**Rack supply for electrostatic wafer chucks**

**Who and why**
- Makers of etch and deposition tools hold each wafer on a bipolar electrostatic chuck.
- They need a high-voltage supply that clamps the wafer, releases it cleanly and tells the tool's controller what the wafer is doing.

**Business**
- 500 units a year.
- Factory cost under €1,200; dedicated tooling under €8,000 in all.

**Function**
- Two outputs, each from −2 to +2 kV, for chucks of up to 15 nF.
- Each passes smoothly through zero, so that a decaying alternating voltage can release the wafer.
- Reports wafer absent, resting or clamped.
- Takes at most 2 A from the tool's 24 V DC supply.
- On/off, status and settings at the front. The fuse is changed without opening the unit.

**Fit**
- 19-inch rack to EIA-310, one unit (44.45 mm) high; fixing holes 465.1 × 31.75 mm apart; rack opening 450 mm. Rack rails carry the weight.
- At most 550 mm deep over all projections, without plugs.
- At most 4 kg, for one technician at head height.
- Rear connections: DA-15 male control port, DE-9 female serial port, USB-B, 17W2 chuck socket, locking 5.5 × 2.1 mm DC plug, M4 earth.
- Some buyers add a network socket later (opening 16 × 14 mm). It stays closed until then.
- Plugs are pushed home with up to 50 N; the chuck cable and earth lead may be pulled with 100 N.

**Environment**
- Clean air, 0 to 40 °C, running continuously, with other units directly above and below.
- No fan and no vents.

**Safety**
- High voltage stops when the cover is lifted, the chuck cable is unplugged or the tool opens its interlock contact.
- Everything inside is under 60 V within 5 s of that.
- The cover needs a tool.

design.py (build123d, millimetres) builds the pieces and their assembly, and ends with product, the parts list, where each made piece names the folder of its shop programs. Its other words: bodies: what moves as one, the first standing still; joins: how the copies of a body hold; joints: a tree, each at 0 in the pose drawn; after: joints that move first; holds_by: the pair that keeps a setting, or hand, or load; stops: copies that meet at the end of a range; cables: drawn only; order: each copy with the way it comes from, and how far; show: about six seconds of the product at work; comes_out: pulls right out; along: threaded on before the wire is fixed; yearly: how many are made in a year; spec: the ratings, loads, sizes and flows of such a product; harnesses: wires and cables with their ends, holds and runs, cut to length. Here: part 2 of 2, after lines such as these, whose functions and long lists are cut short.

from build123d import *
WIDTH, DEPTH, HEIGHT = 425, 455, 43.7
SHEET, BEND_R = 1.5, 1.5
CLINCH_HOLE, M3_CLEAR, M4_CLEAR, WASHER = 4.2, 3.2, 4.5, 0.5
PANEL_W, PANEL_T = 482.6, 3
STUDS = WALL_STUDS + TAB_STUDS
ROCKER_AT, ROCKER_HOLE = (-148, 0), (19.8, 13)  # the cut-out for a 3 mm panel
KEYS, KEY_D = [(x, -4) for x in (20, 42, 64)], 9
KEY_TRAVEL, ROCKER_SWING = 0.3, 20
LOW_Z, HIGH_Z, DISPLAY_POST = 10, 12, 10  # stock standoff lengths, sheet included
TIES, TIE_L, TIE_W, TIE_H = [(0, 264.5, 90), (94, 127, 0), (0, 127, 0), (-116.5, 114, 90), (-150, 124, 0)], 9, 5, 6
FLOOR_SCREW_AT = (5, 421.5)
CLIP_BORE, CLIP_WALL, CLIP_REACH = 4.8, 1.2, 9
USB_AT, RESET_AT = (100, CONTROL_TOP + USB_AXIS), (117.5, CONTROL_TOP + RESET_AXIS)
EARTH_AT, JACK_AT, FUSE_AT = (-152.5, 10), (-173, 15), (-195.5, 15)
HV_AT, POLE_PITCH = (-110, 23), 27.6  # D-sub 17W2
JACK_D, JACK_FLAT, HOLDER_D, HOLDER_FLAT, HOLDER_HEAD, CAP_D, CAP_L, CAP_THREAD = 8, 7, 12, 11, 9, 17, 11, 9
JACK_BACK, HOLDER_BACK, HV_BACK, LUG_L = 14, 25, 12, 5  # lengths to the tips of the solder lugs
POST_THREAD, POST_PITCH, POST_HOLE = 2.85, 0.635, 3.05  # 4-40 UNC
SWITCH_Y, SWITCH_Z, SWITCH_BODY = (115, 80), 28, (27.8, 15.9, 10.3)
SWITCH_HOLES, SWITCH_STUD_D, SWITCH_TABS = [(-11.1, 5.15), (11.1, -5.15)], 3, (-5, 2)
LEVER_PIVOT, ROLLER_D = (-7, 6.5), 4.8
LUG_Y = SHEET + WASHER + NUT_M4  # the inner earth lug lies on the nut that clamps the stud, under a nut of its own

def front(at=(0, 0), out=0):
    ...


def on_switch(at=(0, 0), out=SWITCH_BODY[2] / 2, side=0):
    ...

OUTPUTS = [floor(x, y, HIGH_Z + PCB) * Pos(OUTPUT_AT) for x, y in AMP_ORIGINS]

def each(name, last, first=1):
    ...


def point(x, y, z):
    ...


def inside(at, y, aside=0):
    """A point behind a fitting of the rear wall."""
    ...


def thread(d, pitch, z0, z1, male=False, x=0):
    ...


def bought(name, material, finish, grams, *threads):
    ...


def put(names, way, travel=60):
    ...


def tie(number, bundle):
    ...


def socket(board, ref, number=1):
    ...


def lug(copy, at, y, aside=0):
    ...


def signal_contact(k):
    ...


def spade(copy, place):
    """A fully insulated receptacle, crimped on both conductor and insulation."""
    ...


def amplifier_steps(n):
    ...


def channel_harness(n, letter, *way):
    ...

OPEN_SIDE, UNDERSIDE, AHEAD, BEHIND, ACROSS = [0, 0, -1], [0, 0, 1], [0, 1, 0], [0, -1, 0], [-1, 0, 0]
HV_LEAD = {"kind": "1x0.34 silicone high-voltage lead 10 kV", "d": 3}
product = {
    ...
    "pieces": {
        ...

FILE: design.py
        "Floor screw": bought("countersunk screw ISO 7046 M3 x 10", "stainless steel 304", "stainless steel", 0.6, thread(3, 0.5, -1.7, -10, True)),
        **{name: bought(f"D-sub jack screw 4-40, {high} high, with locking patch", "brass C360", "nickel", 1,
                        thread(POST_THREAD, POST_PITCH, 0, -6, True), thread(POST_THREAD, POST_PITCH, high, 1))
           for name, high in (("Jack post", 5.8), ("Short jack post", 4.8))},
        "Display standoff": {"bought": "STANDOFF M3x10"},
        "Clinch nut": {"bought": "CLINCH M3"},
        "Panel stud": {"bought": "STUD M4x12"},
        "Cover stop": {"bought": "STUD M4x12"},
        "Panel washer": {"bought": "ISO7089 M4"},
        "Panel nut": {"bought": "ISO10511 M4"},
        "Switch stud": {"bought": "STUD M3x18"},
        "Switch nut": {"bought": "ISO10511 M3"},
        "Clip nut": {"bought": "ISO10511 M3"},
        "Earth stud": {"bought": "ROD M4x30"},
        "Earth washer": bought("serrated lock washer DIN 6798 A 4.3", "spring steel", "zinc steel", 0.15),
        "Earth nut": {"bought": "ISO4032 M4"},
        "Transistor screw": {"bought": "ISO7045 M3x14"},
        "Transistor washer": {"bought": "DIN137 M3"},
        "Transistor nut": {"bought": "ISO4032 M3"},
        **{name: bought("pan head screw M3 x 6 with captive spring washer", "bolt steel 23MnB4", "zinc steel", 0.8, thread(3, 0.5, -WASHER, -6, True))
           for name in ("Board screw", "Display screw", "Skirt screw")},
    },
    "bodies": {"case": ["Pan-1"], "rocker": ["Rocker-1"], "reset": ["Reset button-1"], "lever 1": ["Switch lever-1"], "lever 2": ["Switch lever-2"], "fuse cap": ["Fuse cap-1", "Fuse-1"],
               **{f"key {k}": [f"Key-{k}"] for k in (1, 2, 3)}},
    "joins": [
        # Standoffs, nuts, mounts and studs are self-clinching: the sheet is swaged into an undercut, with no interference
        *[[name, "Pan-1", "press"] for name in each("Long standoff", 10) + each("Short standoff", 8) + each("Display standoff", 6) + each("Clinch nut", 12) + each("Tie mount", len(TIES))],
        *[[name, "Front panel-1", "press"] for name in each("Panel stud", len(STUDS))], *[[name, "Pan-1", "press"] for name in each("Switch stud", 4)],
        *[[name, "Cover-1", "press"] for name in each("Cover stop", 2)],
        *[[name, "Control port insulator-1", "press"] for name in each("Control port pin", 15)],
        ["USB insulator-1", "USB shell-1", "crimp"], ["HV insulator-1", "HV socket-1", "crimp"],  # their shells are folded over them
        ["Power switch-1", "Front panel-1", "snap"], ["Fuse-1", "Fuse cap-1", "clamp"],  # by spring arms and a clip, drawn solid
        # The films are self-adhesive; varnish holds the windings, and epoxy the cores
        *[[name, "Pan-1", "glue"] for name in each("Insulating sheet", 2) + ["Knockout film-1"]], ["Overlay-1", "Front panel-1", "glue"], ["Pane-1", "Overlay-1", "glue"],
        *[[name, f"Bobbin-{n}", "glue"] for n in (1, 2) for name in (f"Primary winding-{n}", f"Secondary winding-{n}", *each("Core half", 2 * n, 2 * n - 1))],
        # The windings end on the bobbin's pins; ports, switches, screen and lamps are soldered by legs that are left out
        *[[name, f"Amplifier board-{n}", "solder"] for n in (1, 2) for name in (f"Bobbin-{n}", f"Output tab-{n}", *each("Transistor", 6 * n, 6 * n - 5))],
        *[[name, "Controller board-1", "solder"] for name in ("Control port insulator-1", "Serial port insulator-1", "USB shell-1", "Reset switch-1")],
        *[[name, "Display board-1", "solder"] for name in ("Screen-1", *each("Key switch", 3), *each("Lamp", 3))],
    ],
    "joints": [
        # A spring past centre holds the rocker, and springs return the buttons and both levers; these and the stops are inside the switches
        {"name": "power", "type": "hinge", "on": "case", "moves": "rocker", "at": list(front(ROCKER_AT, PANEL_T).position), "axis": OPEN_SIDE,
         "range": [0, ROCKER_SWING], "holds_by": ["Rocker-1", "Power switch-1"]},
        {"name": "reset", "type": "slide", "on": "case", "moves": "reset", "at": inside(RESET_AT, SHEET + 3), "axis": AHEAD, "range": [0, KEY_TRAVEL]},
        *[{"name": f"cover switch {k}", "type": "hinge", "on": "case", "moves": f"lever {k}", "at": list(on_switch(LEVER_PIVOT, side=k - 1).position),
           "axis": axis, "range": [0, 3]} for k, axis in ((1, ACROSS), (2, [1, 0, 0]))],
        {"name": "fuse", "type": "screw", "on": "case", "moves": "fuse cap", "at": inside(FUSE_AT, -HOLDER_HEAD), "axis": BEHIND,
         "pitch": 1, "range": [0, 2160], "comes_out": True},
        *[{"name": f"key {k}", "type": "slide", "on": "case", "moves": f"key {k}", "at": list(front(at, 3 - DISPLAY_POST).position), "axis": BEHIND,
           "range": [0, KEY_TRAVEL]} for k, at in enumerate(KEYS, 1)],
    ],
    "stops": [{"joint": "fuse", "at": 0, "between": ["Fuse cap-1", "Fuse holder-1"]}],
    "order": [
        {"put": ["Pan-1"]},
        put(each("Long standoff", 10) + each("Short standoff", 8), UNDERSIDE), put(each("Tie mount", len(TIES)), OPEN_SIDE),
        put(each("Display standoff", 6), AHEAD), put(each("Switch stud", 2), ACROSS), put(each("Switch stud", 4, 3), [1, 0, 0]),
        {"put": each("Clinch nut", 3), "path": [[0, 0, 5], [0, 20, 0], [0, 0, -30]]},
        {"put": each("Clinch nut", 6, 4), "path": [[0, 0, 3], [0, -20, 0], [0, 0, -30]]},
        {"put": each("Clinch nut", 9, 7), "path": [[-10, 0, 0], [0, 0, -30]]},
        {"put": each("Clinch nut", 12, 10), "path": [[10, 0, 0], [0, 0, -30]]},
        {"group": "panel", "steps": [{"put": ["Front panel-1"]}, put(each("Panel stud", len(STUDS)), AHEAD), put(["Overlay-1"], AHEAD), put(["Pane-1"], BEHIND)]},
        put(["@panel"], AHEAD), *[{"put": each(name, len(STUDS)), "path": [[0, -25, 0], [0, 0, -50]]} for name in ("Panel washer", "Panel nut")],
        put(["Power switch-1", "Rocker-1"], AHEAD),
        *[{"put": names, "path": [[way, 0, 0], [0, 0, -50]]} for way, names in (
            (25, ["Cover switch-1", "Switch lever-1"]), (25, each("Switch nut", 2)),
            (-25, ["Cover switch-2", "Switch lever-2"]), (-25, each("Switch nut", 4, 3)))],
        {"group": "display", "steps": [{"put": ["Display board-1"]}, put(["Screen-1", *each("Lamp", 3)], AHEAD),
                                       *[put([f"Key switch-{k}", f"Key-{k}"], AHEAD) for k in (1, 2, 3)]]},
        {"put": ["@display"], "path": [[0, -30, 0], [0, 0, -50]]}, {"put": each("Display screw", 6), "path": [[0, -20, 0], [0, 0, -50]]},
        {"group": "earth", "steps": [{"put": ["Earth stud-1"]}, put(["Earth nut-1"], AHEAD), put(["Earth washer-1"], BEHIND)]},
        {"put": ["@earth"], "path": [[0, 40, 0], [0, 0, -50]]}, put(["Earth washer-2"], BEHIND), put(["Earth nut-2"], BEHIND), put(["Earth nut-3"], BEHIND),
        {"put": ["DC jack-1"], "path": [[0, 30, 0], [0, 0, -50]]}, put(["Jack nut-1"], BEHIND),
        put(["Fuse holder-1"], BEHIND), {"put": ["Holder nut-1"], "path": [[0, 40, 0], [0, 0, -50]]},
        {"group": "fuse", "steps": [{"put": ["Fuse cap-1"]}, put(["Fuse-1"], AHEAD)]}, put(["@fuse"], BEHIND),
        {"put": ["HV socket-1", "HV insulator-1"], "path": [[0, 30, 0], [0, 0, -50]]}, put(each("Short jack post", 2), BEHIND),
        {"group": "controller", "steps": [
            {"put": ["Controller board-1"]}, put(["Control port shell-1", "Control port insulator-1", *each("Control port pin", 15)], OPEN_SIDE),
            put(["Serial port shell-1", "Serial port insulator-1"], OPEN_SIDE), put(["USB shell-1", "USB insulator-1"], OPEN_SIDE),
            put(["Reset switch-1", "Reset button-1"], OPEN_SIDE)]},
        {"put": ["@controller"], "path": [[0, 25, 0], [0, 0, -50]]}, put(each("Jack post", 4), BEHIND), put(["Knockout film-1"], BEHIND),
        put(["Input board-1", *each("Insulating sheet", 2)], OPEN_SIDE), *amplifier_steps(1), *amplifier_steps(2),
        put(each("Board screw", 18), OPEN_SIDE),
        put(["Floor screw-1"], UNDERSIDE), put(["Cable clip-1"], OPEN_SIDE), put(["Clip nut-1"], OPEN_SIDE),  # the clip comes on its bundle
        *[{"put": [name], "path": [[0, 15, 0], [0, 0, -50]]} for name in ("Earth washer-3", "Earth nut-4")],
        {"group": "cover", "steps": [{"put": ["Cover-1"]}, put(each("Cover stop", 2), OPEN_SIDE)]}, put(["@cover"], OPEN_SIDE), put(each("Cover screw", 6), OPEN_SIDE), put(each("Skirt screw", 3), [1, 0, 0]), put(each("Skirt screw", 6, 4), ACROSS),
    ],
    "harnesses": [
        {"name": "Inlet", "after": "Board screw-1",
         "ends": {"board": socket("Input", "J1"),
                  "jack pin": lug("DC jack-1", JACK_AT, JACK_BACK + SHEET, -3), "jack sleeve": lug("DC jack-1", JACK_AT, JACK_BACK + SHEET, 3),
                  "fuse in": lug("Fuse holder-1", FUSE_AT, HOLDER_BACK, 3.5), "fuse out": lug("Fuse holder-1", FUSE_AT, HOLDER_BACK, -3.5),
                  "return": signal_contact(0),
                  "earth": {"on": "Earth stud-1", "by": "ring M4", "at": inside(EARTH_AT, LUG_Y), "out": [-0.7, 0, -0.7], "row": AHEAD}},
         "runs": [["jack pin", 40, point(-183, 36, 15), "fuse in"], ["fuse out", 65, point(-195, 48, 30), "board"], ["jack sleeve", 60, point(-170, 42, 26), "board"],
                  ["earth", 85, point(-142, 25, 30), "board"], ["return", 100, point(-132, 48, 35), "board"]],
         "wires": [["DC24", "jack pin.1", "fuse in.1", "AWG20 red", 1.7], ["FUSED", "fuse out.1", "board.1", "AWG20 red", 1.7],
                   ["GND", "jack sleeve.1", "board.2", "AWG20 black", 1.7], ["GND", "earth.1", "board.3", "AWG18 green-yellow"],
                   ["GND", "return.1", "board.4", "AWG20 black", 0.01]]},
        {"name": "High voltage", "after": "Board screw-1",  # the contacts are soldered to the leads first, then snapped into the socket
         "ends": {**{f"amp {c}": spade(f"Output tab-{n + 1}", OUTPUTS[n] * Pos(0, -4, 5.6)) for n, c in enumerate("AB")},
                  **{f"pole {c}": lug("HV insulator-1", HV_AT, SHEET + HV_BACK, s * POLE_PITCH / 2) for s, c in ((-1, "A"), (1, "B"))}},
         "holds": {"t2": tie(2, 3), "t3": tie(3, 3), "t4": tie(4, 6)},
         "runs": [["amp B", 90, point(145, 127, 15), "t2", 95, "t3", 130, point(-95, 131, 8), "t4"], ["amp A", 105, point(-62, 126, 19), point(-100, 134, 15), "t4"],
                  ["t4", 104, "pole A"], ["t4", 106, "pole B"]],
         "cables": [{**HV_LEAD, "from": f"amp {c}", "to": f"pole {c}", "cores": [[f"HV_{c}", "1", "1", "red", 0.006]]} for c in "AB"]},
        {"name": "Plug interlock", "after": "Board screw-1",  # takes in the second cover switch, in series
         "ends": {"control": {**socket("Controller", "J10"), "keyed": "reaches only its own header"}, "out": signal_contact(-1), "back": signal_contact(1),
                  **{name: {**spade("Cover switch-2", on_switch((SWITCH_BODY[0] / 2 + 3, y), side=1)), "out": AHEAD}
                     for name, y in zip(("common", "make"), SWITCH_TABS)}},
         "holds": {"t5": tie(5, 3)},
         "runs": [["common", 76, point(-192, 124, 14), "t5"], ["make", 80, point(-190, 127, 18), "t5"],
                  ["t5", 143, point(-124, 108, 24), point(-95, 45, 33), "control"], ["t5", 137, point(-124, 108, 24), point(-117, 55, 32), "out"],
                  ["back", 70, point(-92, 40, 33), "control"]],
         "wires": [["COVER", "control.1", "common.1", "AWG22 yellow", 0.02], ["PLUG", "make.1", "out.1", "AWG22 yellow", 0.02],
                   ["COIL", "control.2", "back.1", "AWG24 yellow", 0.02]]},
        {"name": "Cover interlock", "after": "Board screw-1",
         "ends": {"control": {**socket("Controller", "J9"), "keyed": "reaches only its own header"},
                  **{name: spade("Cover switch-1", on_switch((SWITCH_BODY[0] / 2 + 3, y))) for name, y in zip(("common", "make"), SWITCH_TABS)}},
         "runs": [["common", 55, point(190, 66, 30), "control"], ["make", 55, point(190, 68, 34), "control"]],
         "wires": [["TOOL", "control.1", "common.1", "AWG22 yellow", 0.02], ["COVER", "control.2", "make.1", "AWG22 yellow", 0.02]]},
        {"name": "Feed", "after": "Board screw-1", "ends": {"input": socket("Input", "J2"), "control": socket("Controller", "J1")},
         "runs": [{"via": ["input", 85, point(-128, 93, 36), point(-81, 86, 36), "control"], "cover": "twisted"}],
         "wires": [["VIN", "input.1", "control.1", "AWG20 red", 1.7], ["GND", "input.2", "control.2", "AWG20 black", 1.7]]},
        channel_harness(1, "A", 145, point(-68, 104, 33), point(-156, 140, 34)),
        channel_harness(2, "B", 90, point(64, 122, 35)),
        {"name": "Front", "after": "Cable clip-1",
         "ends": {"control": socket("Controller", "J2"), "display": socket("Display", "J1"),
                  **{name: spade("Power switch-1", front((ROCKER_AT[0] + x, 0), PANEL_T - 13)) for name, x in (("switch in", -3.5), ("switch out", 3.5))}},
         "holds": {"t1": tie(1, CLIP_BORE), "clip": {"by": "Cable clip-1", "along": ACROSS,
                                                     "at": point(FLOOR_SCREW_AT[0], FLOOR_SCREW_AT[1] - CLIP_REACH, SHEET + CLIP_WALL + CLIP_BORE / 2)}},
         "runs": [{"via": ["control", 192, point(12, 130, 30), point(0, 190, 12), "t1", 158, point(-6, 350, 6), point(-12, 398, 5), "clip"], "cover": "sleeve"},
                  ["clip", 105, point(70, 412, 14), "display"], ["clip", 164, point(128, 408, 12), "switch in"], ["clip", 155, point(122, 412, 19), "switch out"]],
         "wires": [["VIN", "control.1", "switch in.1", "AWG22 red", 1.7], ["+24V", "control.2", "switch out.1", "AWG22 orange", 1.7],
                   *[[net, f"control.{k + 2}", f"display.{k}", f"AWG24 {colour}", 0.05]
                     for k, (net, colour) in enumerate((("+5V", "violet"), ("GND", "black"), ("SDA", "white"), ("SCL", "blue")), 1)]]},
    ],
    "show": [{"move": {"fuse": 1440}, "seconds": 1.2}, {"move": {"fuse": 0}, "seconds": 1.2}, {"move": {"power": ROCKER_SWING}, "seconds": 0.6},
             {"light": True, "seconds": 1}, *[{"move": {f"key {k}": to}, "seconds": 0.4} for k in (1, 2) for to in (KEY_TRAVEL, 0)]],
    # In use it is bolted to a rack and lies on the rack's rails; 40 W is the peak while a chuck charges, 12 W holds it
    "spec": {"size": [PANEL_W, 484, HEIGHT], "grams": 3000, "volts": 24, "watts": 40, "range_c": [0, 40],
             "loads": [{"on": copy, "newtons": newtons, "way": way} for copy, newtons, way in (  # plugs pushed home, cables pulled
                 ("Control port shell-1", 50, AHEAD), ("Serial port shell-1", 30, AHEAD), ("USB shell-1", 35, AHEAD),
                 ("HV socket-1", 100, BEHIND), ("Earth stud-1", 100, BEHIND))],
             "mates": [["Front panel-1", "rack 19"], ["Earth stud-1", "M4"], ["Control port shell-1", "D-sub DA-15"], ["Serial port shell-1", "D-sub DE-9"],
                       ["USB shell-1", "USB-B"], ["HV socket-1", "D-sub 17W2"], ["DC jack-1", "barrel 5.5 x 2.1"]]},
}
